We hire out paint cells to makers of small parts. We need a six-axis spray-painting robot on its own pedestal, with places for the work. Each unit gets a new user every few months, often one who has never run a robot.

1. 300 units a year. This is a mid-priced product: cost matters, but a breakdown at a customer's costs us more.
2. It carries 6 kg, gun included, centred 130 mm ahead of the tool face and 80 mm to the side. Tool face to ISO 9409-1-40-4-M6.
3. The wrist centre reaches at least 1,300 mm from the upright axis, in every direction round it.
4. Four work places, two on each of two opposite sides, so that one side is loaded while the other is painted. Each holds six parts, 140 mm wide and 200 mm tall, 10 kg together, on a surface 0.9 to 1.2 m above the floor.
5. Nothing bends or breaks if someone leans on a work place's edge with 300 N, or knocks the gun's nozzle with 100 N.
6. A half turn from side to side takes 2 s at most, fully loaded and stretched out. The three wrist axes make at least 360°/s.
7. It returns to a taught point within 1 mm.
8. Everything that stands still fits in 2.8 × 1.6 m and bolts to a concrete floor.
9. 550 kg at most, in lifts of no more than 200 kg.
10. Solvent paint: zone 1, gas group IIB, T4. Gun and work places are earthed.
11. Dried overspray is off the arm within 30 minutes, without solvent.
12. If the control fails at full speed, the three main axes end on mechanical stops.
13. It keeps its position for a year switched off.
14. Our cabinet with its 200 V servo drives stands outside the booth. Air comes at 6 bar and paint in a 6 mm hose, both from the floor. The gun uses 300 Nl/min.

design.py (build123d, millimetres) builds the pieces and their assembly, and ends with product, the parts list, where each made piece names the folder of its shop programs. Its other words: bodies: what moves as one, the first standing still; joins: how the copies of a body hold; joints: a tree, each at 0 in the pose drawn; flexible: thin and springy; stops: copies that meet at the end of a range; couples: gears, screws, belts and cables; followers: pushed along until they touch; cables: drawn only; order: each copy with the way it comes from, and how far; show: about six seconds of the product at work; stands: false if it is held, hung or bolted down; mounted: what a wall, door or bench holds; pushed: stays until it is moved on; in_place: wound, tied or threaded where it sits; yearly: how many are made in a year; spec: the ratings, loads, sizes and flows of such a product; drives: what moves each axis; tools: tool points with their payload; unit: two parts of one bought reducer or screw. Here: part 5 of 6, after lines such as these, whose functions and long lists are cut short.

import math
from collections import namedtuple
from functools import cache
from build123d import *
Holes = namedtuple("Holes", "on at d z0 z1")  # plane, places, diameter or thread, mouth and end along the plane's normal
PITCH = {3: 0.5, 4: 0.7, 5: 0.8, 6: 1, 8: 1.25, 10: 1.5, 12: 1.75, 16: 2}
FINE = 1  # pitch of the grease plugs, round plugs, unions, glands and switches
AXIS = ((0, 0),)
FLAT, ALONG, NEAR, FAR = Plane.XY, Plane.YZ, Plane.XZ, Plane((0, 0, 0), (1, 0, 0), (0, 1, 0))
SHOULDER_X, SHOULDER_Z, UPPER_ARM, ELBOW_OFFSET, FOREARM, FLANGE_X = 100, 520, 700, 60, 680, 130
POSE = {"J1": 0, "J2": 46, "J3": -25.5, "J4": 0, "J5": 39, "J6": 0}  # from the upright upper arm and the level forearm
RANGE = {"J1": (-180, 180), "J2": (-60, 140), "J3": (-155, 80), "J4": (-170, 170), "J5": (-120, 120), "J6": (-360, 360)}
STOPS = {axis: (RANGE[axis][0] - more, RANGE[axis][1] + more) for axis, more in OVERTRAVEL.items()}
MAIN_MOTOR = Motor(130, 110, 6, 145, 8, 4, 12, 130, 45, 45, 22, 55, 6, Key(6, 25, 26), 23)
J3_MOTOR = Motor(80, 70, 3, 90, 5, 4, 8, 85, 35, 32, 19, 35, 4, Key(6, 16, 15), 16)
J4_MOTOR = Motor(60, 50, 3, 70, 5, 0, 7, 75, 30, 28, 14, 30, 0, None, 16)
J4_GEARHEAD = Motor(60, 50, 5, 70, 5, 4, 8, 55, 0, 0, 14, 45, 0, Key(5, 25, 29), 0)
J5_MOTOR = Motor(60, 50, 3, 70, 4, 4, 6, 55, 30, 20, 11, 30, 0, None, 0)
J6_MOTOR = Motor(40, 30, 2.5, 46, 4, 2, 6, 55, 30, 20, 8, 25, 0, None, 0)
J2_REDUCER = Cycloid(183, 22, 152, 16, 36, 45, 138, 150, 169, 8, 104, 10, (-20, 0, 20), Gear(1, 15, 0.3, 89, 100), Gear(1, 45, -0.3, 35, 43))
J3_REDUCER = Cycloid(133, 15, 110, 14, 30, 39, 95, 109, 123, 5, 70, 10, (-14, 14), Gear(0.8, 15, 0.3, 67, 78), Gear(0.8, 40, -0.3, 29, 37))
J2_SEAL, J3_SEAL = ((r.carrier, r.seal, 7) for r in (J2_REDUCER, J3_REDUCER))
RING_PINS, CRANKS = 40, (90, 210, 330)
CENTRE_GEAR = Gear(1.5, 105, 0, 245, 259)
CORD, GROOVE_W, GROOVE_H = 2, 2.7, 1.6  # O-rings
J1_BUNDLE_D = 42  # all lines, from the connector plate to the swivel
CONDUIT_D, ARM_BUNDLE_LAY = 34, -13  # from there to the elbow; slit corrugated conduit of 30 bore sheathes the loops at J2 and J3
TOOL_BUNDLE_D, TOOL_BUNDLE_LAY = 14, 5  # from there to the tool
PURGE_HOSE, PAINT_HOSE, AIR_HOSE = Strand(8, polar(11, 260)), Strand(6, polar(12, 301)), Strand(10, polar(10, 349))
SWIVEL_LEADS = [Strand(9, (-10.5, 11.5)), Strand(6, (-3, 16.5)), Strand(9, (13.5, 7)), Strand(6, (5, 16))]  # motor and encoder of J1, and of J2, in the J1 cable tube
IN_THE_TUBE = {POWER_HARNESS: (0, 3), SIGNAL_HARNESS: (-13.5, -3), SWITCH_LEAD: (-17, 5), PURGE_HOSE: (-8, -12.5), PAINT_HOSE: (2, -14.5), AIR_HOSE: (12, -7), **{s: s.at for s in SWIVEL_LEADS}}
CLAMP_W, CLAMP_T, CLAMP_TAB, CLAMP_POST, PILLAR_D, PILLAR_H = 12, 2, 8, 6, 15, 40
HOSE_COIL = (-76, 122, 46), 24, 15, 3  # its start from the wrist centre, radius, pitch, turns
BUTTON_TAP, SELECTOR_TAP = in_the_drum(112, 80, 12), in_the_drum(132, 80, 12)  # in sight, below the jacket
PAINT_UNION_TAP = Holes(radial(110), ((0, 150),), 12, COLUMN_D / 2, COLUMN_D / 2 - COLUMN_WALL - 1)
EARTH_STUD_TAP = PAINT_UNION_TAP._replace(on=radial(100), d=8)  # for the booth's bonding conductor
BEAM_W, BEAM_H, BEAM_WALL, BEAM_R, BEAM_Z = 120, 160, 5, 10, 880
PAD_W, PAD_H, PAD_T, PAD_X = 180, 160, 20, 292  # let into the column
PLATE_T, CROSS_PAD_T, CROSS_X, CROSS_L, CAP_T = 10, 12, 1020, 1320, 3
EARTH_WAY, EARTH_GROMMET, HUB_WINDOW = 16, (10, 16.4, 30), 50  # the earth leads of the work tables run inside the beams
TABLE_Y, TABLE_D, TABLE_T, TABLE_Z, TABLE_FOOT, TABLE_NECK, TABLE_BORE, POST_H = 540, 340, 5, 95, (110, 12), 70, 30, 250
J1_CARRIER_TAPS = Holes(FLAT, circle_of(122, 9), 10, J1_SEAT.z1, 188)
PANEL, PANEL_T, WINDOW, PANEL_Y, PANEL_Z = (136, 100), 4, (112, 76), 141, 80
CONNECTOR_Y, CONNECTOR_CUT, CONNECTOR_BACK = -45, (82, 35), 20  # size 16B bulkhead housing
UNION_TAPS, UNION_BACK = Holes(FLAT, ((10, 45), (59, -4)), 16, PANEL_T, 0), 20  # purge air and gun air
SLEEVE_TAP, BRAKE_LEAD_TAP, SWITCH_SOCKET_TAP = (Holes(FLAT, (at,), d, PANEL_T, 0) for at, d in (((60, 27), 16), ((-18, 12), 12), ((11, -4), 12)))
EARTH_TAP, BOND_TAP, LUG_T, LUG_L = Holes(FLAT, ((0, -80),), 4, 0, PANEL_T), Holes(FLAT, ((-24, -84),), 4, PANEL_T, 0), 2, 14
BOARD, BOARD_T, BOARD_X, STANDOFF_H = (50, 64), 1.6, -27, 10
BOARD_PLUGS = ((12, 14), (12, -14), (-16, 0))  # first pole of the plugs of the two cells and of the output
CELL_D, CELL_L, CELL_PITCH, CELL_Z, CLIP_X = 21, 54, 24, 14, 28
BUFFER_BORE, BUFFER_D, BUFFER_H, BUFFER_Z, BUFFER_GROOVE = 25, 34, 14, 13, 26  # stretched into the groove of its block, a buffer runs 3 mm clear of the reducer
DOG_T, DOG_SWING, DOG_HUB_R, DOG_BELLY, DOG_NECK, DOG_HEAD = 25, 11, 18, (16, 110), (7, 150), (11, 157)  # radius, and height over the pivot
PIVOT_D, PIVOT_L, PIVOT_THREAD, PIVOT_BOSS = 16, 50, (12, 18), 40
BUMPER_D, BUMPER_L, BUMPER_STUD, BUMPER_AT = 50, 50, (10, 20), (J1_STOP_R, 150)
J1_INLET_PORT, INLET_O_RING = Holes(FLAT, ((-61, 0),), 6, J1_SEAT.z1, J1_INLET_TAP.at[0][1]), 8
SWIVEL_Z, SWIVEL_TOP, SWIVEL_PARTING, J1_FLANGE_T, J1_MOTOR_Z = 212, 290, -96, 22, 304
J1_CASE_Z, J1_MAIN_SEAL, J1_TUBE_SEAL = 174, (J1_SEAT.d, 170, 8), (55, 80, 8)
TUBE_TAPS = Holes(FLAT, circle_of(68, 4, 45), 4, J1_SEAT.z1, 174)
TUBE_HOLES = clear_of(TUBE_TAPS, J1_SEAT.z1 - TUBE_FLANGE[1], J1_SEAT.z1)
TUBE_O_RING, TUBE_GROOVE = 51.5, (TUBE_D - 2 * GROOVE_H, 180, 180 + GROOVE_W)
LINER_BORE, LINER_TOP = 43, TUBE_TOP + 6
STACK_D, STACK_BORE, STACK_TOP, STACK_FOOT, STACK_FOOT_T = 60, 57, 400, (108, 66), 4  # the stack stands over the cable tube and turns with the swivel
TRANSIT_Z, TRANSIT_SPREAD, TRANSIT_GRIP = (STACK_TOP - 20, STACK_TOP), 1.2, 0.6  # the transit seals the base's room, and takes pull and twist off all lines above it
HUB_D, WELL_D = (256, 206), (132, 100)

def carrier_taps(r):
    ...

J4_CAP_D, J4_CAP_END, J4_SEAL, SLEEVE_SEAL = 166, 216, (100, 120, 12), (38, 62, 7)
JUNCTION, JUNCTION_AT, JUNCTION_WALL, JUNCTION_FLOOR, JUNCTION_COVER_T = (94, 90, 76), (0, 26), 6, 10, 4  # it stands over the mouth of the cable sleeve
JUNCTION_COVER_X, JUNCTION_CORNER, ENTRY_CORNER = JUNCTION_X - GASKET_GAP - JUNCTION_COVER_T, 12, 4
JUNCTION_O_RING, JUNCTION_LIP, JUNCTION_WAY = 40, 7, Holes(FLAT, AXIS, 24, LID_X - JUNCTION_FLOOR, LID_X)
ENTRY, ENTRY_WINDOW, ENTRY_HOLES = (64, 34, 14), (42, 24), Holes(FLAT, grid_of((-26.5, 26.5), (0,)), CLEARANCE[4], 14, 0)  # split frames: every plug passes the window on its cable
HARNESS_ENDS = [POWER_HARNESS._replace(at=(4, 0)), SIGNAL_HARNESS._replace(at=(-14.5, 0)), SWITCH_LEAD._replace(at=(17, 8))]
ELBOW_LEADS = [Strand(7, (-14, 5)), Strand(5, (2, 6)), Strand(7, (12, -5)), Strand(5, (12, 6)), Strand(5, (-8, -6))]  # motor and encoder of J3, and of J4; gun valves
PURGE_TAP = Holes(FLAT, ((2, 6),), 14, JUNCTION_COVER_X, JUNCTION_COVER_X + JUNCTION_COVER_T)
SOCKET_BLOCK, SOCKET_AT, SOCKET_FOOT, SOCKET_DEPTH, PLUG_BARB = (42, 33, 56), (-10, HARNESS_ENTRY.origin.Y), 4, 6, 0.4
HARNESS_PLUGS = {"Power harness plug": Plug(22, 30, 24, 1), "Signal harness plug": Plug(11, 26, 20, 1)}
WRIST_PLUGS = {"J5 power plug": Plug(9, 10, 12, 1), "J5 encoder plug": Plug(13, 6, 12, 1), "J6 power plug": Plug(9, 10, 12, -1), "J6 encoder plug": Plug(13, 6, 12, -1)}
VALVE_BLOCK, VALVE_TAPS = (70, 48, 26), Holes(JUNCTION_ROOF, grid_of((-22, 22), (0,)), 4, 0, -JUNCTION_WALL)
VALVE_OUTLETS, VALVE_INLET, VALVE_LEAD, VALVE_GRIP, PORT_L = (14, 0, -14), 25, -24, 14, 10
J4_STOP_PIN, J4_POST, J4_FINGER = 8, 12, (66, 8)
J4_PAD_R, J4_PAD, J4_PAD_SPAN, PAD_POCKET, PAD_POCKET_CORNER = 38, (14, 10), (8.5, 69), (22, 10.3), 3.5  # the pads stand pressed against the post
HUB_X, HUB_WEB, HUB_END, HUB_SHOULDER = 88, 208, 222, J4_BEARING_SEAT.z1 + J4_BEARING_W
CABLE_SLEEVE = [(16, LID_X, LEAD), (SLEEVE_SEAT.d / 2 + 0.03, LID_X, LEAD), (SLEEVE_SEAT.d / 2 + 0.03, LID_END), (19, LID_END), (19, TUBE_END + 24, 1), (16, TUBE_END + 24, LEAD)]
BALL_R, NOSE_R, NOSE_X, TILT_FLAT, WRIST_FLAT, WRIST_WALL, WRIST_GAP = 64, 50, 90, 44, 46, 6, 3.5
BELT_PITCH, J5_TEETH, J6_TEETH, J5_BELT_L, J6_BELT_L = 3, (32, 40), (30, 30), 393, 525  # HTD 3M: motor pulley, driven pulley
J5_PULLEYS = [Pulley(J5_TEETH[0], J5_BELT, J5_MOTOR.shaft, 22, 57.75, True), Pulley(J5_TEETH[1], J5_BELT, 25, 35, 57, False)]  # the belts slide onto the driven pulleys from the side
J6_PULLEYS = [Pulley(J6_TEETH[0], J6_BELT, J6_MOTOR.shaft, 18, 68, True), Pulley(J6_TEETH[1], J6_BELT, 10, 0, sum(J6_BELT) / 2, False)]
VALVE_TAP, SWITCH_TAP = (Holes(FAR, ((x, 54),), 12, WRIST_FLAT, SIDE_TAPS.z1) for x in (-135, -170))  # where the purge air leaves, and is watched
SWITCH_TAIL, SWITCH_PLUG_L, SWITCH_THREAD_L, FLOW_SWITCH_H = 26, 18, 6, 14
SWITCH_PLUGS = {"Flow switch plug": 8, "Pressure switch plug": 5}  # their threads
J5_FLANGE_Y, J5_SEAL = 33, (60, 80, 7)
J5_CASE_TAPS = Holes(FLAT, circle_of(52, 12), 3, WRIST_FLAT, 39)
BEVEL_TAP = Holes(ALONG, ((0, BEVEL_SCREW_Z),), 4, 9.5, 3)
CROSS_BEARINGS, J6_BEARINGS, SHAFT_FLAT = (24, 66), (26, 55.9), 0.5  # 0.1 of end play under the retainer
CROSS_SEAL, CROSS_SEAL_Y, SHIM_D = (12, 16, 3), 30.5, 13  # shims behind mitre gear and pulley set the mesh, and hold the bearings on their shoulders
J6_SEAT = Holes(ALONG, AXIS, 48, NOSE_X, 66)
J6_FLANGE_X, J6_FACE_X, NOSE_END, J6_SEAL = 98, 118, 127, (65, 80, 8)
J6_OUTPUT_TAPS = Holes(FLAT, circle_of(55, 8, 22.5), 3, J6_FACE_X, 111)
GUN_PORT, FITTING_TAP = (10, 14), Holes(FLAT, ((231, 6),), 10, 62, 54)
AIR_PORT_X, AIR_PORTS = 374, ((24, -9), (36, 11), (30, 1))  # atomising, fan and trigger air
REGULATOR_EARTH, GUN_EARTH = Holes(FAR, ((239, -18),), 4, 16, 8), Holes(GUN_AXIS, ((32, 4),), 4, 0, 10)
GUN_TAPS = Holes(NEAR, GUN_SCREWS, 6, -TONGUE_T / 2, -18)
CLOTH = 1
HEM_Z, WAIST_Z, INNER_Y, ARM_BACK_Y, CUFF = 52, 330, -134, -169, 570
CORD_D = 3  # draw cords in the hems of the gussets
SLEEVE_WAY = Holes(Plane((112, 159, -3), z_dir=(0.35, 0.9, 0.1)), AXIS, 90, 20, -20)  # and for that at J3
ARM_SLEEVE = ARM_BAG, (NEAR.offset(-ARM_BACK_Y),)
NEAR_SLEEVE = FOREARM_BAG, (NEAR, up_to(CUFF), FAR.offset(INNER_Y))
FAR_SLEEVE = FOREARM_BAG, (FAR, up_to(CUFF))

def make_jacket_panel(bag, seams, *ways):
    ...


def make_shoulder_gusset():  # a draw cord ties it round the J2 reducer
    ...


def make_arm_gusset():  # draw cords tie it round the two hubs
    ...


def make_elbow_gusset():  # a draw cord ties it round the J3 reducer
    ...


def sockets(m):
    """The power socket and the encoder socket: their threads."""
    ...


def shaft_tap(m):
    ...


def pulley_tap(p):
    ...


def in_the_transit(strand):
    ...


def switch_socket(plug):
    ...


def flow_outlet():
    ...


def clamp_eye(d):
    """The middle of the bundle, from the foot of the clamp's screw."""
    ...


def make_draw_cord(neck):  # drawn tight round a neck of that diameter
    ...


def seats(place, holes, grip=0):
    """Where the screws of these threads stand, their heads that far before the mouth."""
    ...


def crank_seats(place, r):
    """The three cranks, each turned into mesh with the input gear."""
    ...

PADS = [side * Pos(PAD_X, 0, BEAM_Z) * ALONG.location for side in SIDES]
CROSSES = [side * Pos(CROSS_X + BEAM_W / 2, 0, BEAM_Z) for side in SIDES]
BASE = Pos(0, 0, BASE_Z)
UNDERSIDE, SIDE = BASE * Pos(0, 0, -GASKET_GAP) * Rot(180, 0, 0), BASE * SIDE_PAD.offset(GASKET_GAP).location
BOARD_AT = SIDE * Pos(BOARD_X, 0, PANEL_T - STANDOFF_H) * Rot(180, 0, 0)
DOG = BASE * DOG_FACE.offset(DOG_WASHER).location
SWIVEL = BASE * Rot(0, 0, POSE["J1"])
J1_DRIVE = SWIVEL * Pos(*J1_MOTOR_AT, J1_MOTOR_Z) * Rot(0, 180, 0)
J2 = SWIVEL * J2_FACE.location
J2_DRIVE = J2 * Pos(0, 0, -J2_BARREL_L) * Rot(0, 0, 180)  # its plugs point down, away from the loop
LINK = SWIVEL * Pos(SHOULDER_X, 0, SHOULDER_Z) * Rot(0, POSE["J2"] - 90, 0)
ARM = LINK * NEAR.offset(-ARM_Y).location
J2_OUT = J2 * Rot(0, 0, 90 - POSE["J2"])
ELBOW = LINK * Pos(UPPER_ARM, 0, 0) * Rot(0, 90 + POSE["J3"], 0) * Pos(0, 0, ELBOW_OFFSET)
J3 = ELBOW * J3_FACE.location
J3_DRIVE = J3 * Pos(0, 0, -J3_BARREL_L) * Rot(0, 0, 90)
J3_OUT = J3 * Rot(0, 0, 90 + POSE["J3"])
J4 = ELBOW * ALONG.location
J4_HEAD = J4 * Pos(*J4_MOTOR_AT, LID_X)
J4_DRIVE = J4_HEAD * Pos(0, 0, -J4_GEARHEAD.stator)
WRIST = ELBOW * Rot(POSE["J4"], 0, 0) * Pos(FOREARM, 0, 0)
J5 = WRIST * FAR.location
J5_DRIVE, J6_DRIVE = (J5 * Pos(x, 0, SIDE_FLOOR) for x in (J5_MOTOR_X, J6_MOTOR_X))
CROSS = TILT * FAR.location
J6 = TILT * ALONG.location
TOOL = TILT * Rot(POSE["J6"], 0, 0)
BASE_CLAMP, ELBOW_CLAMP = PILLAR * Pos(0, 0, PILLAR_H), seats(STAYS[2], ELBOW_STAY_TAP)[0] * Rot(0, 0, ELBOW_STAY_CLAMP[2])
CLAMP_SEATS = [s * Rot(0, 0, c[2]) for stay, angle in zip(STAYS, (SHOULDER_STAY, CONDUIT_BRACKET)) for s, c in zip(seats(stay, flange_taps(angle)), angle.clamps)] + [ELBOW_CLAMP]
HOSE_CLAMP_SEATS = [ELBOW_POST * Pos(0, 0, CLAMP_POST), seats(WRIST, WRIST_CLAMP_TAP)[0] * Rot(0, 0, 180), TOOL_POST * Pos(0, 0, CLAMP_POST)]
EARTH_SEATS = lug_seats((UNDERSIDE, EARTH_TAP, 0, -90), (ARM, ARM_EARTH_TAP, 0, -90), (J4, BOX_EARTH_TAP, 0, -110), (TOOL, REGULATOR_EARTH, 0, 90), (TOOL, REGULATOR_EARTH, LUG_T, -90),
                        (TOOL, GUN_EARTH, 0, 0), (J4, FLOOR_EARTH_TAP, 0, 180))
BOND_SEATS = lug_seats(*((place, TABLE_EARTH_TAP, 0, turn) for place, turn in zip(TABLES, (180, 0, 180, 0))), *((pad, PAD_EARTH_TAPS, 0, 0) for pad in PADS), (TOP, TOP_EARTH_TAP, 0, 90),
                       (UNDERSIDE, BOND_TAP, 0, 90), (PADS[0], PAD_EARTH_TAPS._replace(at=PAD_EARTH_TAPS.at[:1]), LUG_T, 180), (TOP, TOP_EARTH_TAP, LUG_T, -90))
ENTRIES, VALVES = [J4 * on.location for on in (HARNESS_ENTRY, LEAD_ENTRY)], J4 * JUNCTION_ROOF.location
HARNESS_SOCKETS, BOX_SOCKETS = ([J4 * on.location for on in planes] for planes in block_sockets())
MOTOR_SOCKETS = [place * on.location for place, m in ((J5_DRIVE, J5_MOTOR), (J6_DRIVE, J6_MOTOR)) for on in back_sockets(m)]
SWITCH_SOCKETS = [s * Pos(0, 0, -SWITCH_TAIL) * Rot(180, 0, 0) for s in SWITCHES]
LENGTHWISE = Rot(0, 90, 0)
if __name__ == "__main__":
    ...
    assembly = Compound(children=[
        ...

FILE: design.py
        SWIVEL * NEAR.offset(-INNER_Y).location * make_shoulder_gusset(),  # Jacket shoulder gusset-1
        LINK * LENGTHWISE * make_jacket_panel(*ARM_SLEEVE),  # Jacket arm sleeve-1
        LINK * NEAR.offset(-ARM_BACK_Y - CLOTH).location * make_arm_gusset(),  # Jacket arm gusset-1
        ELBOW * LENGTHWISE * make_jacket_panel(*NEAR_SLEEVE),  # Jacket near sleeve-1
        ELBOW * LENGTHWISE * make_jacket_panel(*FAR_SLEEVE, SLEEVE_WAY),  # Jacket far sleeve-1
        ELBOW * NEAR.offset(-INNER_Y).location * make_elbow_gusset(),  # Jacket elbow gusset-1
        SWIVEL * NEAR.offset(-INNER_Y).location * Pos(SHOULDER_X, SHOULDER_Z) * make_draw_cord(J2_REDUCER.flange),  # Jacket shoulder cord-1
        LINK * NEAR.offset(-ARM_BACK_Y - CLOTH).location * make_draw_cord(HUB_D[0]),  # Jacket lower arm cord-1
        LINK * NEAR.offset(-ARM_BACK_Y - CLOTH).location * Pos(UPPER_ARM, 0) * make_draw_cord(HUB_D[1]),  # Jacket upper arm cord-1
        ELBOW * NEAR.offset(-INNER_Y).location * Pos(0, -ELBOW_OFFSET) * make_draw_cord(J3_REDUCER.flange),  # Jacket elbow cord-1
    ])


# ================================================================ product
X, Y, Z = Vector(1, 0, 0), Vector(0, 1, 0), Vector(0, 0, 1)
WHITE, PALE, GREY, DARK, SLATE = "#e3e5da paint", "#b9beb0 paint", "#7d7c70 paint", "#57524f paint", "#62606c paint"
# The aluminium castings come from the foundry in the T6 temper.
S235, SHEET, IRON, A356, AL6061, C45, GEAR_STEEL = ("mild steel S235", "steel DC01", "ductile iron", "aluminium A356", "aluminium 6061-T6", "steel C45", "case-hardening steel 16MnCr5")


def point(place, *p):
    return [round(v, 3) for v in (place * Pos(*p)).position]


def way(place, direction=Z):
    return [round(v, 6) for v in ((place * Pos(Vector(direction))).position - place.position).normalized()]


def each(name, last, first=1):
    return [f"{name}-{k}" for k in range(first, last + 1)]


def one(*names):
    return [name if name[-1].isdigit() or name[0] == "@" else name + "-1" for name in names]


def made(material, finish, *names):
    return {name: {"folder": name.lower().replace(" ", "_"), "material": material, "finish": finish} for name in names}


def standard(size, *names, finish="blackened steel"):
    return {name: {"bought": size, "finish": finish} for name in names}


def threads(*sets, male=False, pitch=None):
    return [{"male": male, "d": h.d, "pitch": pitch or PITCH[h.d], "from": point(h.on.location, *p, h.z0), "to": point(h.on.location, *p, h.z1)} for h in sets for p in h.at]


def stud(d, length, pitch=None):
    return threads(Holes(FLAT, AXIS, d, 0, -length), male=True, pitch=pitch)


def bought(what, grams, finish="steel", material="steel", has=()):
    return {"bought": what, "grams": grams, "finish": finish, "material": material, **({"threads": list(has)} if has else {})}


def rubber(what, grams):
    return bought(what, grams, "black rubber", "rubber NBR")


def shaft_seal(sizes, grams):
    return rubber(f"shaft seal {' x '.join(map(str, sizes))} NBR", grams)


def servo(name, what, m, grams):
    power, encoder = (threads(s, male=True, pitch=FINE) if m.plug else () for s in sockets(m))
    cap = ("#b3261e paint", "aluminium") if m.plug else ("#b3261e plastic", "PBT-GF30")
    return {f"{name} stator": bought(what, grams[0], "black paint", has=power), f"{name} rotor": bought(what, grams[1], has=threads(shaft_tap(m)) if m.tap else ()),
            f"{name} brake": bought(what, grams[2], "dark grey paint"), f"{name} encoder": bought(what, grams[3], *cap, encoder)}


def motor_parts(name, k=1, parts=("stator", "brake", "encoder")):
    return [f"{name} {part}-{k}" for part in parts]


def whole_motor(name, k=1):
    return motor_parts(name, k) + [f"{name} rotor-{k}"]


def hinge(name, on, moves, place, direction=Z):
    limits = {"range": [q - POSE[name] for q in RANGE[name]]} if name in RANGE else {}
    return {"name": name, "type": "hinge", "on": on, "moves": moves, "at": point(place, 0, 0, 0), "axis": way(place, direction), **limits}


def put(copies, place=Pos(), direction=Z, travel=60, **more):
    return {"put": one(copies) if isinstance(copies, str) else copies, "from": way(place, direction), "travel": travel, **more}


def put_from_side(copies, place, *moves):
    return {"put": copies, "path": [[round(move.length * v, 3) for v in way(place, move)] for move in moves]}


def first(*copies):
    return {"put": one(*copies)}


def group(name, *steps):
    return {"group": name, "steps": list(steps)}


def geared_motor(axis, name, k, shaft):
    return group(f"{axis} drive", first(*whole_motor(name, k)), put(f"{name} O-ring-{k}", shaft, Z, 80), put(f"{name} key-{k}", shaft, X, 20),
                 put(f"{axis} input gear", shaft, Z, 70), put(f"{axis} gear screw", shaft, Z, 80))


def sealed_reducer(axis, place):
    return group(f"{axis} reducer", first(f"{axis} reducer case", f"{axis} reducer carrier", *each(f"{axis} reducer crank", 3)), put(f"{axis} oil seal", place),
                 put(f"{axis} case O-ring", place, -Z), put(f"{axis} carrier O-ring", place), put(f"{axis} dowel", place))


def clamp(k):
    """A clamp of the conduit on one of the stays or on the bracket of the upper arm."""
    return [f"Harness clamp-{k}", f"Stay clamp screw-{k}"]


def plugs(names, k=1):
    return [f"{name}-{k}" for name in names]


def rings(name, k=1):
    return [f"{name} inner ring-{k}", f"{name} outer ring-{k}"]


def cycloid_couples(axis, r, ratio, output):
    cranks = [{"follows": f"{axis} crank {k}", "drive": axis, "ratio": ratio, "between": [f"{axis} reducer crank-{k}", f"{axis} reducer {output}-1"], "unit": True} for k in (1, 2, 3)]
    return cranks + [{"follows": f"{axis} rotor", "drive": f"{axis} crank 1", "ratio": -(r.planet.teeth / r.sun.teeth + 1 / RING_PINS), "between": [f"{axis} input gear-1", f"{axis} reducer crank-1"], "planet": True}]


def via(body, place, *stations):
    return [[body, point(place, *p), way(place, d)] for p, d in stations]


def into_plug(body, seat, d):
    return via(body, seat, ((d + 8, 0, d / 2 + 10), -X))


def cable(d, finish, *legs):
    return {"d": d, "finish": finish, "through": [station for leg in legs for station in leg]}


def bundled(strand, stations, lay=0):
    """The stations of one strand of a bundle whose middle follows these, and which is twisted by so many degrees from each to the next."""
    out, before, aside = [], Z, Vector(strand.at)
    for body, place, direction in stations:
        along = Vector(direction)
        aside -= (before + along) * (aside.dot(along) / (1 + before.dot(along)))
        out.append([body, point(Pos(place), *aside), direction])
        before, aside = along, aside.rotate(Axis((0, 0, 0), along), lay)
    return out


def through_clamp(body, seat, d, direction=-X):
    return via(body, seat, (clamp_eye(d), direction))


def off_the_connector(x, y):
    return via("frame", UNDERSIDE, ((x, CONNECTOR_Y - y, PANEL_T - CONNECTOR_BACK), -Z))


def backwards(stations):
    return [[body, place, [-v for v in direction]] for body, place, direction in stations[::-1]]


def off_the_tail(body, seat, x=0):
    """From the back of a union or switch."""
    return via(body, seat, ((x, 0, -UNION_BACK), -Z))


def through_j1(strand):
    """From the clamp in the base: a slack turn, the cable tube and the stack. These 670 mm lie free, and share J1's half turn each way."""
    turn = via("frame", BASE, ((-89, -61, 49), (0.3, -0.9, -0.3)), ((29, -99, 37), (0.95, 0.35, 0.05)), ((72, -47, 60), (0.05, 0.85, 0.5)), ((35, 2, 102), (-0.8, 0.15, 0.55)),
               ((0, 0, TUBE_HOLES.z0), Z), ((0, 0, LINER_TOP), Z))
    stations = via("frame", BASE, ((-7, 39, 65), (-0.9, -0.25, 0.35))) + through_clamp("frame", BASE_CLAMP, J1_BUNDLE_D) + turn
    return bundled(strand._replace(at=IN_THE_TUBE[strand]), stations[::-1])[::-1] + via("swivel", SWIVEL, *(((*in_the_transit(strand), z), Z) for z in TRANSIT_Z))


def swivel_lead(k, finish, contact, *legs):
    return cable(SWIVEL_LEADS[k].d, finish, off_the_connector(*contact), through_j1(SWIVEL_LEADS[k]), *legs)


def shoulder_loop():
    """880 mm from the shoulder stay to the bracket on the upper arm; it swings over both motors, and bends on 120 mm or so at the tightest."""
    bow = via("swivel", SWIVEL, ((-56, 161, 545), (-0.55, 0.5, 0.65)), ((-114, 182, 636), (-0.4, -0.2, 0.9)), ((-133, 127, 728), (0.1, -0.75, 0.65)), ((-95, 36, 775), (0.55, -0.8, 0.2)),
              ((-17, -43, 775), (0.8, -0.6, -0.15)))
    return [*through_clamp("swivel", CLAMP_SEATS[0], CONDUIT_D, X), *bow, *through_clamp("upper arm", CLAMP_SEATS[1], CONDUIT_D, X)]


def elbow_loop():
    """710 mm from the bracket to the elbow stay, close to the J3 axis beyond the end of its motor; it bends on 120 mm or so at the tightest."""
    bow = via("upper arm", ARM, ((481, 107, -76), (0.75, 0.55, -0.4)), ((529, 165, -149), (0.15, 0.4, -0.9)), ((527, 174, -253), (-0.1, -0.3, -0.95)), ((525, 108, -333), (0.15, -0.85, -0.5)))
    return [*through_clamp("upper arm", CLAMP_SEATS[2], CONDUIT_D, X), *bow, *via("elbow", ELBOW, ((-23, 172, -146), (0.75, -0.25, 0.6))), *through_clamp("elbow", CLAMP_SEATS[3], CONDUIT_D, X)]


def conduit(loop):
    """It ends just past its clamps."""
    first, last = ([body, point(Pos(place), *Vector(direction) * by), direction] for (body, place, direction), by in ((loop[0], -CLAMP_W), (loop[-1], CLAMP_W)))
    return cable(CONDUIT_D, CONDUIT, [first, *loop, last])


def along_the_arm(strand):
    return through_j1(strand) + bundled(strand, shoulder_loop() + elbow_loop(), ARM_BUNDLE_LAY)


def into_the_box(k):
    return via("elbow", ENTRIES[0], *(((*HARNESS_ENDS[k].at, z), -Z) for z in (ENTRY[2], -JUNCTION_WALL)))

def harness(k, strand, contact, *stations):
    plug = list(HARNESS_PLUGS.values())[k]
    return cable(strand.d, HARNESS, off_the_connector(*contact), along_the_arm(strand), via("elbow", ELBOW, *stations), into_the_box(k), via("elbow", HARNESS_SOCKETS[k], ((0, 0, plug.long), -Z)))


def elbow_lead(k, finish, *legs):
    d, at = ELBOW_LEADS[k]
    return cable(d, finish, via("elbow", ENTRIES[1], *(((*at, z), Z) for z in (JUNCTION_COVER_X + SOCKET_BLOCK[2] - JUNCTION_WAY.z0, ENTRY[2]))), *legs)


def through_the_sleeve(y, z, *stations):
    """Through the J4 cable sleeve, at that place in its bore, and on in the wrist."""
    return via("elbow", ELBOW, ((JUNCTION_WAY.z0, y, z), X)) + via("forearm", WRIST, ((CABLE_SLEEVE[-1][1] - FOREARM, y, z), X), *stations)


def wrist_lead(k, d, finish, *way_there):
    """From its plug in the junction box to that on the motor, with slack in the wrist to draw the motor out."""
    end = (0, 0, list(WRIST_PLUGS.values())[k].long)
    return cable(d, finish, via("elbow", BOX_SOCKETS[k], (end, Z)), through_the_sleeve(*way_there), via("forearm", MOTOR_SOCKETS[k], (end, -Z)))


def into_switch(k):
    return via("forearm", SWITCH_SOCKETS[k], ((0, 0, SWITCH_PLUG_L), -Z))


def table_earth(k):
    """From the hub of a work table through cross beam and beam to the pad in the column."""
    pad, side = k // 2, 2 * (k % 2) - 1
    return cable(3, EARTH, off_the_lug("frame", k, BOND_SEATS), via("frame", CROSSES[pad], ((0, side * (TABLE_Y - 24), 70), (0, -side * 0.3, -1)), ((0, side * 380, 0), -side * Y), ((0, side * 70, 0), -side * Y)),
                 via("frame", PADS[pad], *(((side * 2, 0, z), -Z) for z in (CROSS_X + BEAM_WALL - PAD_X, 0)), ((side * 22, -34, -22), (side, -0.2, 0.4))), backwards(off_the_lug("frame", 4 + k, BOND_SEATS)))


def to_the_tool(strand):
    """From the clamp on the elbow: a bight of 500 mm for J4, a clamp on the wrist, and a coil that draws back what J5 and J6 don't take of its 800 mm."""
    d, (x, y, z), r, pitch, turns = TOOL_BUNDLE_D, *HOSE_COIL
    turn = lambda a: (Vector(x + pitch * a / 360, y, z) + (r * Z).rotate(Axis.X, -a), Y.rotate(Axis.X, -a) + X * (pitch / math.tau / r))
    return bundled(strand, [
        *through_clamp("elbow", HOSE_CLAMP_SEATS[0], d), *via("elbow", ELBOW, ((302, 84, -96), X)), *via("forearm", WRIST, ((-272, 76, 50), (1, -0.35, 0.6))), *through_clamp("forearm", HOSE_CLAMP_SEATS[1], d),
        *via("forearm", WRIST, *map(turn, range(0, 360 * turns + 91, 90))), *via("flange", TOOL, ((NOSE_END, 60, 15), (1, -0.5, 0))), *through_clamp("flange", HOSE_CLAMP_SEATS[2], d)], TOOL_BUNDLE_LAY)


def gun_air(k, strand):
    port = AIR_PORTS[k]
    return cable(strand.d, HOSE, via("elbow", VALVES, ((VALVE_BLOCK[0] / 2 + PORT_L, VALVE_OUTLETS[k], VALVE_BLOCK[2] / 2), X)), via("elbow", ELBOW, ((70, 98 - 8 * k, 68), (1, 0.1, -0.5))),
                 to_the_tool(strand), via("flange", TOOL, *(((x, *port), X) for x in (270, AIR_PORT_X))))


def off_the_lug(body, k, lugs=EARTH_SEATS):
    return via(body, lugs[k], ((0, LUG_L, 2.5), Y))


def off_the_board(plug, pole):
    """Up from a pole of one of the board's plugs."""
    return via("frame", BOARD_AT, *(((BOARD_PLUGS[plug][0] + 2 * pole, BOARD_PLUGS[plug][1], z), Z) for z in (BOARD_T, 12)))


def into_cell(k, pole):
    x, end = CLIP_X - BOARD_X + (k - 0.5) * CELL_PITCH + 2 * pole - 1, 1 - 2 * k
    return via("frame", BOARD_AT, ((x - 14, end * 24, 24 - 2 * pole), (1, end * 0.5, 0)), ((x, end * 35, 13), -Z), ((x, end * CELL_L / 2, 6), -end * Y))


FLAMEPROOF, ENCODER = "flameproof Ex db IIB T4", "absolute encoder (backup input Ex ib IIB T4)"
MAIN = f"AC servo motor 2 kW 200 V 11 A, 6.4 N m, 3000 rpm (4500 at most), 130 flange, {FLAMEPROOF}, with 24 V brake, thermistor and {ENCODER}"
J4_UNIT = f"AC servo motor 400 W 200 V 2.8 A, 1.27 N m, {FLAMEPROOF}, with 24 V brake, {ENCODER} and planetary gearbox 15:1"
RV50, RV60, RV25 = "hollow cycloidal reducer, RV-50C size, 32.54:1, with centre gear", "cycloidal reducer, RV-60N size, 40 ring pins", "cycloidal reducer, RV-25N size, 40 ring pins"
WAVE5, WAVE6 = (f"strain wave reducer unit, size 17, 50:1, {kind}, with crossed roller bearing" for kind in ("hollow shaft", "keyed hub"))
GUN = "automatic air spray gun with bell shroud, 300 Nl/min, with ports for trigger, atomising and fan air"
POWER, SIGNAL, HARNESS, EARTH, HOSE, POLES = "#d9701e rubber", "#2f7d4a rubber", "black rubber", "#9bbf30 plastic", "#f1e6e2 plastic", ("red plastic", "black plastic")
SAFE_BLUE, CONDUIT = "#4aa3df plastic", "#f2f5f4 plastic"
SWITCH_FORK = ((-228, -4, -30), (1, -0.3, -0.5))  # where the lead of the two purge switches parts
SLEEVE_GLAND = via("frame", seats(UNDERSIDE, SLEEVE_TAP)[0], *(((0, 0, z), -Z) for z in (26, -8)))
JACKET = ["Jacket skirt", "Jacket hood", "Jacket shoulder gusset", "Jacket arm sleeve", "Jacket arm gusset", "Jacket near sleeve", "Jacket far sleeve", "Jacket elbow gusset"]
CORDS = ["Jacket shoulder cord", "Jacket lower arm cord", "Jacket upper arm cord", "Jacket elbow cord"]

product = {
    "name": "Six-axis spray-painting robot in a fabric jacket",
    "yearly": 300,
    "pieces": {
        **made(S235, WHITE, "Floor plate", "Column", "Column ring", "Beam pad", "Beam plate", "Beam", "Cross beam", "Beam cap", "Deck", "Drum", "Top flange"),
        **made(S235, GREY, "Deck block"),
        **made(IRON, PALE, "Base"),
        **made(IRON, DARK, "Swivel"),
        **made(A356, DARK, "Upper arm", "Elbow housing", "Forearm tube", "Tilt housing"),
        **made(A356, GREY, "Wrist housing", "Belt cover"),
        **made(AL6061, GREY, "Side arm"),
        **made(AL6061, DARK, "Elbow lid", "Bearing cap"),
        **made(AL6061, "aluminium", "Cable sleeve", "Hub spacer", "Nose ring", "Tool adapter"),
        **made(AL6061, "black paint", "Gun holder"),
        **made(S235, "zinc steel", "Connector plate", "Battery panel"),
        **made(SHEET, "zinc steel", "Bearing retainer"),
        **made(SHEET, DARK, "Shoulder cover", "Elbow cover"),
        **made(S235, "zinc steel", "J5 motor plate", "J6 motor plate"),
        **made("alloy steel 42CrMo4", "blackened steel", "Stop dog"),
        **made(C45, "blackened steel", "Stop block"),
        **made(C45, "steel", "Cable tube", "Forearm hub", "Cross shaft", "J6 shaft", "Tool flange"),
        **made(GEAR_STEEL, "steel", "J1 input gear", "J2 input gear", "J3 input gear", "J4 pinion"),
        **made("alloy steel 42CrMo4", "steel", "J4 ring gear"),
        **made("acetal (POM)", "white plastic", "Sleeve bush"),
        **made("phenolic laminate", "#bd6a4c plastic", "Tool bracket"),
        **made("FR4", "green plastic", "Backup board"),
        **made("fabric", "#f2f5f4 fabric", *JACKET),
        **made(S235, WHITE, "Cross pad"),
        **made("card", "#5b7f6a paint", "Lid gasket"),  # oil-proof gasket paper
        **made("rubber NBR", "black rubber", "Cap gasket", "Base gasket", "Panel gasket", "Stack gasket", "Junction gasket", "Belt cover gasket"),
        **made(AL6061, "aluminium", "Junction box", "Junction cover"),
        **made(C45, "blackened steel", "J2 pressure ring", "J3 pressure ring"),
        **made(S235, "zinc steel", "Shoulder stay"),
        **made("acetal (POM)", "white plastic", "Tube liner"),
        **made(S235, "zinc steel", "Conduit bracket"),
        **made(SHEET, WHITE, "Hand hole cover"),
        **made(AL6061, SLATE, "Table hub"),
        **made(S235, SLATE, "Work table"),
        **made("stainless steel 316", "stainless steel", "Table post"),  # left bare, as they earth the work
        **made(S235, "zinc steel", "Elbow stay"),
        **made(S235, DARK, "Stack foot", "Stack tube"),
        **made(C45, "blackened steel", "J1 stop block", "J4 stop ring"),
        **{cord: {**bought(f"braided polyester cord {CORD_D} mm, cut to length", 4, "#f2f5f4 fabric", "fabric"), "flexible": True} for cord in CORDS},
        **servo("Main motor", MAIN, MAIN_MOTOR, (6500, 2500, 1700, 600)),
        **servo("J3 motor", f"AC servo motor 750 W 200 V 4.4 A, 2.4 N m, 80 flange, {FLAMEPROOF}, with 24 V brake and {ENCODER}", J3_MOTOR, (1900, 700, 750, 200)),
        **servo("J4 motor", J4_UNIT, J4_MOTOR, (1000, 350, 450, 110)),
        **servo("J5 motor", f"AC servo motor 200 W 200 V 1.6 A, 0.64 N m, 60 flange, with 24 V brake and {ENCODER}", J5_MOTOR, (600, 220, 400, 80)),
        **servo("J6 motor", f"AC servo motor 100 W 200 V 1 A, 0.32 N m, 40 flange, with 24 V brake and {ENCODER}", J6_MOTOR, (330, 110, 200, 60)),
        "J4 gearhead case": bought(J4_UNIT, 650, "aluminium"),
        "J4 gearhead output": bought(J4_UNIT, 300),
        "J1 reducer case": bought(RV50, 5600),
        "J1 reducer carrier": bought(RV50, 7400, has=threads(J1_CARRIER_TAPS, TUBE_TAPS)),
        "J1 centre gear": bought(RV50, 1900),
        "J2 reducer case": bought(RV60, 3000),
        "J2 reducer carrier": bought(RV60, 5400, has=threads(carrier_taps(J2_REDUCER))),
        "J2 reducer crank": bought(RV60, 150),
        "J3 reducer case": bought(RV25, 1450),
        "J3 reducer carrier": bought(RV25, 2080, has=threads(carrier_taps(J3_REDUCER))),
        "J3 reducer crank": bought(RV25, 90),
        "J5 circular spline": bought(WAVE5, 150, has=threads(J5_CASE_TAPS)),
        "J5 flexspline": bought(WAVE5, 400),
        "J5 wave generator": bought(WAVE5, 110),
        "J6 circular spline": bought(WAVE6, 340),
        "J6 flexspline": bought(WAVE6, 260, has=threads(J6_OUTPUT_TAPS)),
        "J6 wave generator": bought(WAVE6, 80),
        "J1 bearing inner ring": bought("ball bearing 6814, 70 x 90 x 10", 55),
        "J1 bearing outer ring": bought("ball bearing 6814, 70 x 90 x 10", 80),
        "J4 bearing inner ring": bought("crossed roller bearing RB9016, 90 x 130 x 16", 280),
        "J4 bearing outer ring": bought("crossed roller bearing RB9016, 90 x 130 x 16", 470),
        **standard("BEARING 6800", "Cross bearing inner ring", "Cross bearing outer ring", finish="steel"),
        **standard("BEARING 6201", "J6 bearing inner ring", "J6 bearing outer ring", finish="steel"),
        **{name: bought(f"timing pulley HTD 3M, {p.teeth} teeth, bore {p.bore}", 25, "aluminium", "aluminium", threads(pulley_tap(p)))
           for name, p in zip(("J5 motor pulley", "J5 hollow pulley", "J6 motor pulley", "J6 shaft pulley"), J5_PULLEYS + J6_PULLEYS)},
        "J5 belt": bought(f"timing belt HTD {J5_BELT_L}-3M-9", 10, "black rubber", "rubber CR"),
        "J6 belt": bought(f"timing belt HTD {J6_BELT_L}-3M-6", 9, "black rubber", "rubber CR"),
        "Mitre gear": bought("hardened mitre bevel gear, module 1.25, 20 teeth, bore 8", 28, has=threads(BEVEL_TAP)),
        "J1 oil seal": shaft_seal(J1_TUBE_SEAL, 35),
        "J1 main oil seal": shaft_seal(J1_MAIN_SEAL, 60),
        "J2 oil seal": shaft_seal(J2_SEAL, 30),
        "J3 oil seal": shaft_seal(J3_SEAL, 25),
        "J4 oil seal": shaft_seal(J4_SEAL, 65),
        "Sleeve oil seal": shaft_seal(SLEEVE_SEAL, 20),
        "J5 oil seal": shaft_seal(J5_SEAL, 25),
        "Cross shaft oil seal": shaft_seal(CROSS_SEAL, 0.6),
        "J6 oil seal": shaft_seal(J6_SEAL, 22),
        "Side arm seal": rubber(f"endless sealing cord {CORD} mm, NBR", 2),
        "Cable transit": rubber(f"split expanding cable transit for a {STACK_BORE} bore, gas-tight, NBR", 55),
        "Beam grommet": rubber(f"sleeve grommet for a {EARTH_WAY} hole, {EARTH_GROMMET[2]} long, NBR", 5),
        "Stop buffer": bought(f"polyurethane buffer sleeve {BUFFER_BORE} x {BUFFER_D} x {BUFFER_H}, 92 Shore A", 7, "#c9a227 rubber", "TPU"),
        "Dog buffer": bought(f"polyurethane bumper {BUMPER_D} x {BUMPER_L}, 95 Shore A, with M10 stud and steel strike face, 300 J", 220, "#c9a227 rubber", "TPU", stud(*BUMPER_STUD)),
        "J4 stop pad": bought(f"polyurethane buffer strip {J4_PAD[0]} x {J4_PAD[1]} x 40, 95 Shore A", 7, "#c9a227 rubber", "TPU"),
        "Mitre shim": bought(f"shim rings 10 x {SHIM_D}, about 1 mm in all, chosen to set the mesh", 0.4),
        "Pulley shim": bought(f"shim ring 10 x {SHIM_D} x 1.5", 0.6),
        **{name: {"bought": f"ORING {bore}x{CORD}", "finish": "black rubber", "material": "rubber NBR"} for name, bore in (
            ("J1 case O-ring", 186), ("J2 case O-ring", J2_REDUCER.pilot + 1), ("J3 case O-ring", J3_REDUCER.pilot + 1), ("J2 carrier O-ring", J2_REDUCER.carrier - 9),
            ("J3 carrier O-ring", J3_REDUCER.carrier - 9), ("Main motor O-ring", MAIN_MOTOR.pilot + 2), ("J3 motor O-ring", J3_MOTOR.pilot + 2), ("J4 motor O-ring", J4_GEARHEAD.pilot + 2),
            ("Cable tube O-ring", TUBE_O_RING), ("J6 case O-ring", J6_SEAT.d + 2), ("Junction O-ring", JUNCTION_O_RING), ("Grease way O-ring", INLET_O_RING))},
        "Main motor key": bought("parallel key DIN 6885 A 6 x 6 x 25", 7),
        "J3 motor key": bought("parallel key DIN 6885 A 6 x 6 x 16", 4),
        "J4 motor key": bought("parallel key DIN 6885 A 5 x 5 x 25", 5),
        "J6 key": bought("parallel key DIN 6885 A 2 x 2 x 14", 0.4),
        "J6 circlip": {**bought("circlip DIN 471 8 x 0.8", 0.3, "blackened steel", "spring steel"), "flexible": True},
        "Sleeve circlip": {**bought("circlip DIN 471 38 x 1.75", 6, "blackened steel", "spring steel"), "flexible": True},
        "Grease plug": bought("screw plug DIN 908 M10x1 with bonded seal", 7, "zinc steel", has=stud(10, 8, FINE)),
        "Wrist grease plug": bought("screw plug M6 with bonded seal", 3, "zinc steel", has=stud(6, 8)),
        "Lifting eye": bought("eye bolt DIN 580 M10", 110, "zinc steel", has=stud(10, 17)),
        "Dog pivot": bought(f"shoulder screw ISO 7379 {PIVOT_D} x {PIVOT_L}, M12", 130, "blackened steel", has=stud(*PIVOT_THREAD)),
        "Earth stud": bought("earthing stud M8 with nuts and washers", 25, "brass", "brass", stud(EARTH_STUD_TAP.d, 8)),
        "Main connector": bought("heavy-duty modular bulkhead connector, size 16B, IP66, 400 V: 6 contacts of 40 A, 12 of 10 A, 42 for signals, and earth", 320, "grey paint", "aluminium"),
        "Brake release button": bought(f"hold-to-run push button M12 with guard, 24 V 5 A, {FLAMEPROOF}", 30, "yellow plastic", has=stud(BUTTON_TAP.d, 12, FINE)),
        "Brake selector": bought(f"key switch M12, off and six positions, 24 V 2 A, {FLAMEPROOF}", 35, "nickel", has=stud(SELECTOR_TAP.d, 12, FINE)),
        **{name: bought(f"{kind} bulkhead union M{tap.d}x1 for {hose.d} mm hose, stainless", grams, "stainless steel", "stainless steel 316", stud(tap.d, 12, FINE)) for name, kind, tap, hose, grams in (
            ("Bulkhead union", "compression", PAINT_UNION_TAP, PAINT_HOSE, 20), ("Air union", "push-in", UNION_TAPS, AIR_HOSE, 35), ("Purge union", "push-in", PURGE_TAP, PURGE_HOSE, 28))},
        **{name: bought(f"sealing gland M{tap.d}x1, IP68", 20, "nickel", "brass", stud(tap.d, 8, FINE)) for name, tap in (("Lead gland", BRAKE_LEAD_TAP), ("Sleeve gland", SLEEVE_TAP))},
        "Purge reducer": bought("bulkhead pressure reducer M16x1 for 10 mm hose, from 6 bar to 0.15 bar, preset, 80 l/min", 110, "aluminium", "aluminium", stud(UNION_TAPS.d, 12, FINE)),
        "Purge valve": bought("purge outlet valve M12x1 with spark arrester, opens at 10 mbar", 24, "stainless steel", "stainless steel 316", stud(VALVE_TAP.d, 10, FINE)),
        "Pressure switch": bought("pressure switch M12x1, Ex ia, closes at 2 mbar", 45, "stainless steel", "stainless steel 316",
                                  stud(SWITCH_TAP.d, 12, FINE) + threads(switch_socket("Pressure switch plug"), male=True, pitch=0.5)),
        "Flow switch": bought("in-line air flow switch M12x1, Ex ia, closes at 50 l/min", 35, "stainless steel", "stainless steel 316",
                              stud(VALVE_TAP.d, 12, FINE) + threads(flow_outlet(), pitch=FINE) + threads(switch_socket("Flow switch plug"), male=True, pitch=FINE)),
        **{name: bought(f"keyed round plug M{d}, blue, for intrinsically safe circuits", 4, SAFE_BLUE, "PA6", threads(Holes(FLAT, AXIS, d, 0, SWITCH_THREAD_L + 0.5), pitch=pitch))
           for (name, d), pitch in zip(SWITCH_PLUGS.items(), (FINE, 0.5))},
        "Switch socket": bought("keyed panel socket M12x1, 4 poles, IP67, blue, for intrinsically safe circuits", 18, SAFE_BLUE, "brass", stud(SWITCH_SOCKET_TAP.d, 12, FINE)),
        "Gun valve block": bought("valve block, 6 bar, 400 Nl/min: three solenoid valves 24 V 1 W Ex mb, two with a pressure regulator, push-in ports", 240, "aluminium", "aluminium"),
        **{name: bought("ring terminal M4 for 1.5 to 2.5 mm2, with toothed washer", 2, "nickel", "copper") for name in ("Earth lug", "Bonding lug")},
        "Base clamp": bought(f"rubber-lined cable clamp DIN 3016, {J1_BUNDLE_D} x {CLAMP_W}", 17, "zinc steel"),
        "Clamp pillar": bought(f"spacer 5.3 x {PILLAR_D} x {PILLAR_H}", 48, "zinc steel"),
        "Harness clamp": bought(f"rubber-lined cable clamp DIN 3016, {CONDUIT_D} x {CLAMP_W}", 14, "zinc steel"),
        "Hose clamp": bought(f"rubber-lined cable clamp DIN 3016, {TOOL_BUNDLE_D} x {CLAMP_W}", 7, "zinc steel"),
        "Clamp spacer": bought(f"spacer 5.3 x 10 x {CLAMP_POST}", 3, "zinc steel"),
        "Tool clamp spacer": bought(f"spacer 5.3 x 10 x {CLAMP_POST}", 3, "zinc steel"),
        "Main power plug": bought("keyed angle plug M23, motor and brake, 630 V 28 A, Ex db", 110, "nickel", "zinc", threads(Holes(FLAT, AXIS, 23, 0, 7.5), pitch=FINE)),
        "Power plug": bought("keyed angle plug M16, motor and brake, 630 V 16 A, Ex db", 55, "nickel", "zinc", threads(Holes(FLAT, AXIS, 16, 0, 7.5), pitch=FINE)),
        "Encoder plug": bought("keyed angle plug M12, 8 poles, shielded, Ex db", 30, "nickel", "zinc", threads(Holes(FLAT, AXIS, 12, 0, 7.5), pitch=FINE)),
        "Socket block": bought("distributor block with six coded sockets and five leads, power and signal parted by a wall, 400 V 16 A", 110, "grey plastic", "PA6"),
        "Power harness plug": bought("keyed latching plug, 24 poles at 5 mm pitch, 400 V 12 A", 22, "#d9701e plastic", "PA6"),
        "Signal harness plug": bought("keyed latching plug, 30 poles at 2.5 mm pitch, 50 V 3 A", 7, "#2f7d4a plastic", "PA6"),
        **{f"{axis} {kind} plug": bought(f"keyed latching plug, 6 poles, {rating}, code {code}", 2, finish, "PA6") for axis, code in (("J5", "A"), ("J6", "B"))
           for kind, rating, finish in (("power", "250 V 5 A", "#d9701e plastic"), ("encoder", "50 V 1 A", "#2f7d4a plastic"))},
        "Harness entry": bought("split cable entry frame with grommets for three cables, IP66", 35, "black plastic", "PA6"),
        "Lead entry": bought("split cable entry frame with grommets for five cables, IP66", 35, "black plastic", "PA6"),
        "Backup cell": bought("potted battery pack Ex ib IIB T4: lithium primary cell 3.6 V 4 Ah behind a 50 mA fuse and a 100 ohm resistor, with leads and plug", 38, "#1f7fc4 plastic"),
        "Cell clip": bought(f"twin clip for {CELL_D} mm packs", 12, "black plastic", "PA6"),
        "Spray gun body": bought(GUN, 750, "#17191f paint", "aluminium", threads(GUN_TAPS, GUN_EARTH)),
        "Spray gun shroud": bought(GUN, 450, "#6f747a paint", "aluminium"),
        "Paint regulator": bought("paint pressure regulator, 7 bar, set by hand, with push-in outlet", 260, "#454558 paint", "aluminium", threads(FITTING_TAP, pitch=FINE) + threads(REGULATOR_EARTH)),
        "Hose fitting": bought("push-in elbow M10x1 for 6 mm hose", 12, "#1d3f94 plastic", "brass", stud(10, 6, FINE)),
        **standard("ISO4762 M3x6", "Board screw", "Clip screw"),
        **standard("ISO4762 M3x8", "Bush screw"),
        **standard("ISO4762 M3x10", "Retainer screw"),
        **standard("ISO4762 M3x12", "J5 case screw", "Flange screw"),
        **standard("ISO4762 M3x16", "J5 output screw"),
        **standard("ISO4762 M4x6", "Base earth screw", finish="zinc steel"),
        **standard("ISO4762 M4x8", "Arm earth screw", finish="zinc steel"),
        **standard("ISO4762 M4x8", "Connector screw", "Cable tube screw"),
        **standard("ISO4762 M4x10", "Motor plate screw", "Wrist motor screw", "Elbow stay screw"),
        **standard("ISO7089 M4", "Motor plate washer"),
        **standard("ISO4762 M4x10", "Earth screw", "Bonding screw", finish="zinc steel"),
        **standard("ISO4762 M4x12", "Junction cover screw"),
        **standard("ISO4762 M4x20", "Entry screw", "Valve block screw", "Socket block screw"),
        **standard("ISO4762 M4x16", "Belt cover screw", "J6 case screw", "Junction screw"),
        **standard("ISO4762 M4x30", "Regulator screw"),
        **standard("ISO4762 M4x40", "Nose screw"),
        **standard("ISO4762 M4x55", "J3 gear screw"),
        **standard("ISO4762 M5x8", "Stay clamp screw"),
        **standard("ISO4762 M5x10", "Hub cover screw", "Hand hole screw", "Wrist clamp screw"),
        **standard("ISO4762 M5x12", "Panel screw", "Stay screw", "Stack screw"),
        **standard("ISO4762 M5x16", "J4 motor screw", "Clamp screw", "Tool clamp screw"),
        **standard("ISO4762 M5x20", "J3 motor screw", "Ring gear screw"),
        **standard("ISO4762 M5x25", "J3 case screw", "Lid screw"),
        **standard("ISO4762 M5x50", "Pillar screw"),
        **standard("ISO4762 M6x16", "J1 gear screw", "Side arm screw"),
        **standard("ISO4762 M6x20", "Deck block screw", "Bearing cap screw", "Table hub screw"),
        **standard("ISO4762 M6x20", "Bracket screw", "Gun screw", finish="stainless steel"),
        **standard("ISO7089 M6", "Bracket washer", finish="stainless steel"),
        **standard("ISO4762 M6x25", "Forearm screw", "Wrist screw", "Adapter screw"),
        **standard("ISO4762 M6x60", "J2 gear screw"),
        **standard("ISO4762 M8x20", "Cross beam screw"),
        **standard("ISO4762 M8x25", "Beam screw", "Main motor screw"),
        **standard("ISO4762 M8x35", "J1 case screw", "J2 case screw"),
        **standard("ISO4762 M10x25", "Deck screw", finish="zinc steel"),
        **standard("ISO4762 M10x16", "Drum screw", finish="zinc steel"),
        **standard("ISO4762 M10x35", "J1 carrier screw", "J2 carrier screw", "J3 carrier screw"),
        **standard("ISO4762 M10x45", "Stop screw"),
        **standard("ISO7380 M6x8", "Masking screw", "Beam cap screw", finish="zinc steel"),
        **standard("ISO7380 M6x16", "Table screw"),
        **standard("ISO4762 M16x35", "Base bolt"),
        **standard("ISO7089 M16", "Base washer", "Dog washer"),
        **standard("ISO4026 M3x5", "Pulley set screw"),
        **standard("ISO4026 M4x5", "Mitre set screw"),
        **standard("ISO4026 M5x6", "Pinion set screw"),
        **standard("ISO2338 3x10", "Flange dowel", finish="steel"),
        **standard("ISO2338 4x16", "J3 dowel", "Lid dowel", "Forearm dowel", finish="steel"),
        **standard("ISO2338 6x16", "J2 dowel", "Side arm dowel", "Tool dowel", finish="steel"),
        **standard("ISO2338 12x28", "Base dowel", finish="steel"),
        **standard(f"ISO2338 {J4_POST}x22", "J4 stop post", finish="steel"),
        **standard(f"ISO2338 {J4_STOP_PIN}x24", "J4 stop pin", finish="steel"),
        **standard(f"STANDOFF M3x{STANDOFF_H}", "Standoff", finish="zinc steel"),
    },
    "bodies": {
        "frame": one("Floor plate", "Base"),
        "swivel": [*one("Swivel", "J1 reducer case", "J1 case O-ring", "J1 bearing outer ring", "J1 oil seal", "J1 main oil seal", "Stop buffer-1", "J2 reducer case", "J2 oil seal", "J2 case O-ring"), *each("J1 case screw", 8),
                   *motor_parts("Main motor", 1), *motor_parts("Main motor", 2), *each("Main motor O-ring", 2), *each("Main motor screw", 8), *each("Main power plug", 2), *each("Encoder plug", 2),
                   *each("Lifting eye", 3), *each("J2 case screw", 16), *each("Stop screw", 2), *each("Grease plug", 2), *each("Stay screw", 2), *clamp(1), *each("Stack screw", 2),
                   *one("J1 stop block", "Stop block-1", "Shoulder stay", "Stack gasket", "Stack foot", "Stack tube", "Cable transit", *JACKET[:3], *CORDS[:1])],
        "upper arm": [*one("Upper arm", "Shoulder cover", "Elbow cover", "J2 reducer carrier", "J2 carrier O-ring", "J2 dowel", "J3 reducer carrier", "J3 carrier O-ring", "J3 dowel"),
                      *each("J2 carrier screw", 9), *each("J3 carrier screw", 6), *one("J2 pressure ring", "J3 pressure ring"), *each("Hub cover screw", 12), *each("Stop block", 5, 2), *each("Stop screw", 6, 3),
                      *each("Stop buffer", 5, 2), *each("Grease plug", 4, 3), *clamp(2), *clamp(3), *each("Stay screw", 4, 3), *one("Conduit bracket", "Earth lug-2", "Arm earth screw", *JACKET[3:5], *CORDS[1:3])],
        "elbow": [*one("Elbow housing", "J3 reducer case", "J3 oil seal", "J3 case O-ring", "J3 motor O-ring", "Stop block-6", "Stop screw-7", "Elbow lid", "Cable sleeve", "Junction box",
                       "J4 gearhead case", "J4 motor O-ring", "J4 stop post", "J4 bearing outer ring", "Bearing cap", "J4 oil seal", "Lid gasket", "Cap gasket"), *motor_parts("J3 motor"), *motor_parts("J4 motor"),
                  *each("J3 case screw", 16), *each("J3 motor screw", 4), *each("Lid dowel", 2), *each("Lid screw", 7), *each("Junction screw", 2), *each("J4 motor screw", 4),
                  *each("Power plug", 2), *each("Encoder plug", 4, 3), *each("Bearing cap screw", 8), *each("Grease plug", 7, 5), *one(*JACKET[5:], *CORDS[3:]), *clamp(4), *each("Elbow stay screw", 2),
                  *one("Elbow stay", "Clamp spacer", "Hose clamp-1", "Clamp screw", "J4 stop ring", "Sleeve circlip", "Earth lug-7", "Earth screw-4"), *each("J4 stop pad", 2),
                  *one("Stop buffer-6", "Junction O-ring", "Socket block", "Junction cover", "Junction gasket", "Harness entry", "Lead entry", "Purge union", "Gun valve block", "Earth lug-3", "Earth screw-1"),
                  *each("Socket block screw", 2), *plugs(HARNESS_PLUGS), *plugs(WRIST_PLUGS), *each("Junction cover screw", 4), *each("Entry screw", 4), *each("Valve block screw", 2)],
        "forearm": [*one("Forearm hub", "Forearm tube", "J4 ring gear", "Sleeve oil seal", "J4 stop pin", "Hub spacer", "J4 bearing inner ring", "Wrist housing", "Sleeve bush", "Side arm", "Belt cover",
                         "J5 motor plate", "J6 motor plate", "J5 belt", "J6 belt", "J5 circular spline"), *motor_parts("J5 motor"), *motor_parts("J6 motor"), *each("Ring gear screw", 8),
                    *each("Forearm screw", 8), *each("Wrist screw", 8), *each("Side arm dowel", 2), *each("Side arm screw", 4), *each("Belt cover screw", 8), *each("Motor plate washer", 6), *each("Motor plate screw", 6),
                    *each("Wrist motor screw", 6), *each("J5 case screw", 12), *each("Bush screw", 3), *each("Forearm dowel", 3), *plugs(WRIST_PLUGS, 2), *plugs(SWITCH_PLUGS),
                    *one("Side arm seal", "Belt cover gasket", "Flow switch", "Purge valve", "Pressure switch", "Hose clamp-2", "Wrist clamp screw")],
        "tilt": [*one("Tilt housing", "J5 flexspline", "J5 oil seal", "Cross bearing outer ring-1", "Cross shaft oil seal", "Bearing retainer", "J6 circular spline", "J6 case O-ring", "Nose ring", "J6 oil seal"),
                 *each("J5 output screw", 8), *each("J6 bearing outer ring", 2), *each("Retainer screw", 3), *each("J6 case screw", 6), *each("Nose screw", 4), *each("Wrist grease plug", 2)],
        "flange": [*one("Tool flange", "J6 flexspline", "Tool dowel", "Tool adapter", "Tool bracket", "Gun holder", "Spray gun body", "Spray gun shroud", "Paint regulator", "Hose fitting"),
                   *each("Flange screw", 8), *each("Adapter screw", 4), *each("Bracket washer", 4), *each("Bracket screw", 4), *each("Gun screw", 2), *each("Regulator screw", 2),
                   *one("Flange dowel", "Tool clamp spacer", "Hose clamp-3", "Tool clamp screw"), *each("Earth lug", 6, 4), *each("Earth screw", 3, 2)],
        "stop dog": one("Stop dog"),
        "J1 centre gear": one("J1 centre gear", "J1 bearing inner ring"),
        "J1 rotor": one("Main motor rotor-1", "Main motor key-1", "J1 input gear", "J1 gear screw"),
        "J2 rotor": one("Main motor rotor-2", "Main motor key-2", "J2 input gear", "J2 gear screw"),
        "J3 rotor": one("J3 motor rotor", "J3 motor key", "J3 input gear", "J3 gear screw"),
        **{f"{axis} crank {k}": [f"{axis} reducer crank-{k}"] for axis in ("J2", "J3") for k in (1, 2, 3)},
        "J4 pinion": one("J4 gearhead output", "J4 motor key", "J4 pinion", "Pinion set screw"),
        "J4 rotor": one("J4 motor rotor"),
        "J5 generator": one("J5 wave generator", "J5 hollow pulley", "Pulley set screw-2", "Cross bearing outer ring-2"),
        "J5 rotor": one("J5 motor rotor", "J5 motor pulley", "Pulley set screw-1"),
        "J6 shaft": [*one("J6 shaft", "J6 key", "J6 wave generator", "J6 circlip", "Mitre gear-2", "Mitre set screw-2"), *each("J6 bearing inner ring", 2)],
        "cross shaft": [*one("Cross shaft", "Mitre gear-1", "Mitre set screw-1", "J6 shaft pulley", "Pulley set screw-4", "Mitre shim", "Pulley shim"), *each("Cross bearing inner ring", 2)],
        "J6 rotor": one("J6 motor rotor", "J6 motor pulley", "Pulley set screw-3"),
    },
    "joins": [
        # MAG fillet welds
        *[[*one(a, b), "weld"] for a, b in (("Floor plate", "Column"), ("Column", "Column ring"), ("Deck", "Drum"), ("Drum", "Top flange"), ("Stack foot", "Stack tube"))],
        *[[f"Beam pad-{k}", "Column-1", "weld"] for k in (1, 2)],
        *[[f"Cross pad-{k}", f"Cross beam-{k}", "weld"] for k in (1, 2)],
        *[[f"{plate}-{k}", f"{beam}-{(k + 1) // 2}", "weld"] for plate, beam in (("Beam plate", "Beam"), ("Beam cap", "Cross beam")) for k in (1, 2, 3, 4)],
        *[[post, f"Work table-{k // 6 + 1}", "weld"] for k, post in enumerate(each("Table post", 24))],
        # Seals, clinch standoffs and the m6 dowels of carriers and tool flange have their oversize from their makers; they are drawn at nominal size
        *[[copy, *one(seat), "press"] for copies, seat in (
            (each("Standoff", 4), "Battery panel"), (one("J1 oil seal"), "Swivel"), (one("J1 bearing inner ring"), "J1 centre gear"),
            (one("J2 oil seal"), "J2 reducer case"), (one("J3 oil seal"), "J3 reducer case"), (one("J2 dowel"), "J2 reducer carrier"), (one("J3 dowel"), "J3 reducer carrier"),
            (each("Lid dowel", 2), "Elbow housing"), (one("Cable sleeve", "J4 stop post"), "Elbow lid"), (one("J4 stop pin", "Sleeve oil seal"), "J4 ring gear"),
            (one("J4 oil seal"), "Bearing cap"), (each("Side arm dowel", 2), "Wrist housing"), (one("J5 oil seal"), "Tilt housing"),
            (each("Cross bearing inner ring", 2), "Cross shaft"), (one("Cross bearing outer ring-1"), "J5 flexspline"),
            (each("J6 bearing inner ring", 2), "J6 shaft"), (each("J6 bearing outer ring", 2), "Tilt housing"), (one("J6 oil seal"), "Nose ring"), (one("Tool dowel"), "Tool flange"),
            (each("Base dowel", 2), "Top flange"), (one("J1 main oil seal"), "J1 reducer case"), (one("Tube liner"), "Cable tube"), (one("Cable transit"), "Stack tube"), (each("Forearm dowel", 2), "Forearm hub"),
            (one("Forearm dowel-3"), "Wrist housing"), (one("Cross shaft oil seal"), "J5 flexspline")) for copy in copies],
        ["Cross bearing outer ring-2", "J5 wave generator-1", "glue"],  # it slides into the H7 bore with retaining compound, so that no press bears on the reducer
        *[[f"Stop buffer-{k}", f"Stop block-{k}", "press"] for k in range(1, 7)],
        *[[f"Beam grommet-{2 * k - near}", f"{pad}-{k}", "press"] for k in (1, 2) for near, pad in enumerate(("Cross pad", "Beam pad"))],
        *[[plug, "Socket block-1", "snap"] for plug in plugs(HARNESS_PLUGS) + plugs(WRIST_PLUGS)],
        *[[plug, f"{plug[:2]} motor encoder-1", "snap"] for plug in plugs(WRIST_PLUGS, 2)],
        *[[cell, "Cell clip-1", "clamp"] for cell in each("Backup cell", 2)],
        *[[*one(JACKET[a], JACKET[b]), "sew"] for a, b in ((0, 1), (1, 2), (3, 4), (5, 6), (5, 7))],  # one seam of each part is hook and loop, so that it comes off
        *[[*one(cord, JACKET[k]), "sew"] for cord, k in zip(CORDS, (2, 4, 4, 7))],
        *[[*one(cord, neck), "tie"] for cord, neck in zip(CORDS, ("J2 reducer case", "Upper arm", "Upper arm", "J3 reducer case"))],
    ],

    "joints": [
        hinge("J1", "frame", "swivel", BASE * Pos(0, 0, SWIVEL_Z)),
        hinge("J2", "swivel", "upper arm", J2, -Z),
        hinge("J3", "upper arm", "elbow", J3, -Z),
        hinge("J4", "elbow", "forearm", J4 * Pos(0, 0, HUB_SHOULDER)),
        hinge("J5", "forearm", "tilt", J5),
        hinge("J6", "tilt", "flange", J6 * Pos(0, 0, J6_FACE_X)),
        {**hinge("stop dog", "frame", "stop dog", DOG), "range": [0, 2 * DOG_SWING]},
        *[hinge(name, on, name, place) for name, on, place in (
            ("J1 centre gear", "swivel", SWIVEL * Pos(0, 0, CENTRE_GEAR.z1)), ("J1 rotor", "swivel", J1_DRIVE * Rot(180, 0, 0)), ("J4 pinion", "elbow", J4_HEAD), ("J4 rotor", "elbow", J4_DRIVE),
            ("J5 generator", "forearm", J5 * Pos(0, 0, WRIST_FLAT)), ("J5 rotor", "forearm", J5_DRIVE), ("J6 shaft", "tilt", J6 * Pos(0, 0, J6_BEARINGS[0])),
            ("cross shaft", "tilt", CROSS * Pos(0, 0, CROSS_BEARINGS[0])), ("J6 rotor", "forearm", J6_DRIVE))],
        hinge("J2 rotor", "swivel", "J2 rotor", J2_DRIVE, -Z),
        hinge("J3 rotor", "elbow", "J3 rotor", J3_DRIVE, -Z),
        *[hinge(f"{axis} crank {k}", "upper arm", f"{axis} crank {k}", seat * Pos(0, 0, r.planet.z0), -Z)
          for axis, place, r in (("J2", J2_OUT, J2_REDUCER), ("J3", J3_OUT, J3_REDUCER)) for k, seat in enumerate(crank_seats(place, r), 1)],
    ],
    "stops": [
        *[{"joint": axis, "at": q - POSE[axis], "between": one(a, b)} for axis, pairs in (
            ("J2", (("Stop buffer-2", "Stop buffer-1"), ("Stop buffer-3", "Stop buffer-1"))), ("J3", (("Stop buffer-6", "Stop buffer-5"), ("Stop buffer-6", "Stop buffer-4"))),
            ("J4", (("J4 stop pin", "J4 stop ring"),) * 2)) for q, (a, b) in zip(STOPS[axis], pairs)],
        *[{"joint": "stop dog", "at": q, "between": ["Stop dog-1", f"Dog buffer-{k}"]} for k, q in ((2, 0), (1, 2 * DOG_SWING))],
    ],
    "followers": [{"joint": "stop dog", "between": ["Stop dog-1", "J1 stop block-1"], "pushed": True}],  # the dog on its buffers is J1's hard stop, 2 degrees past each end
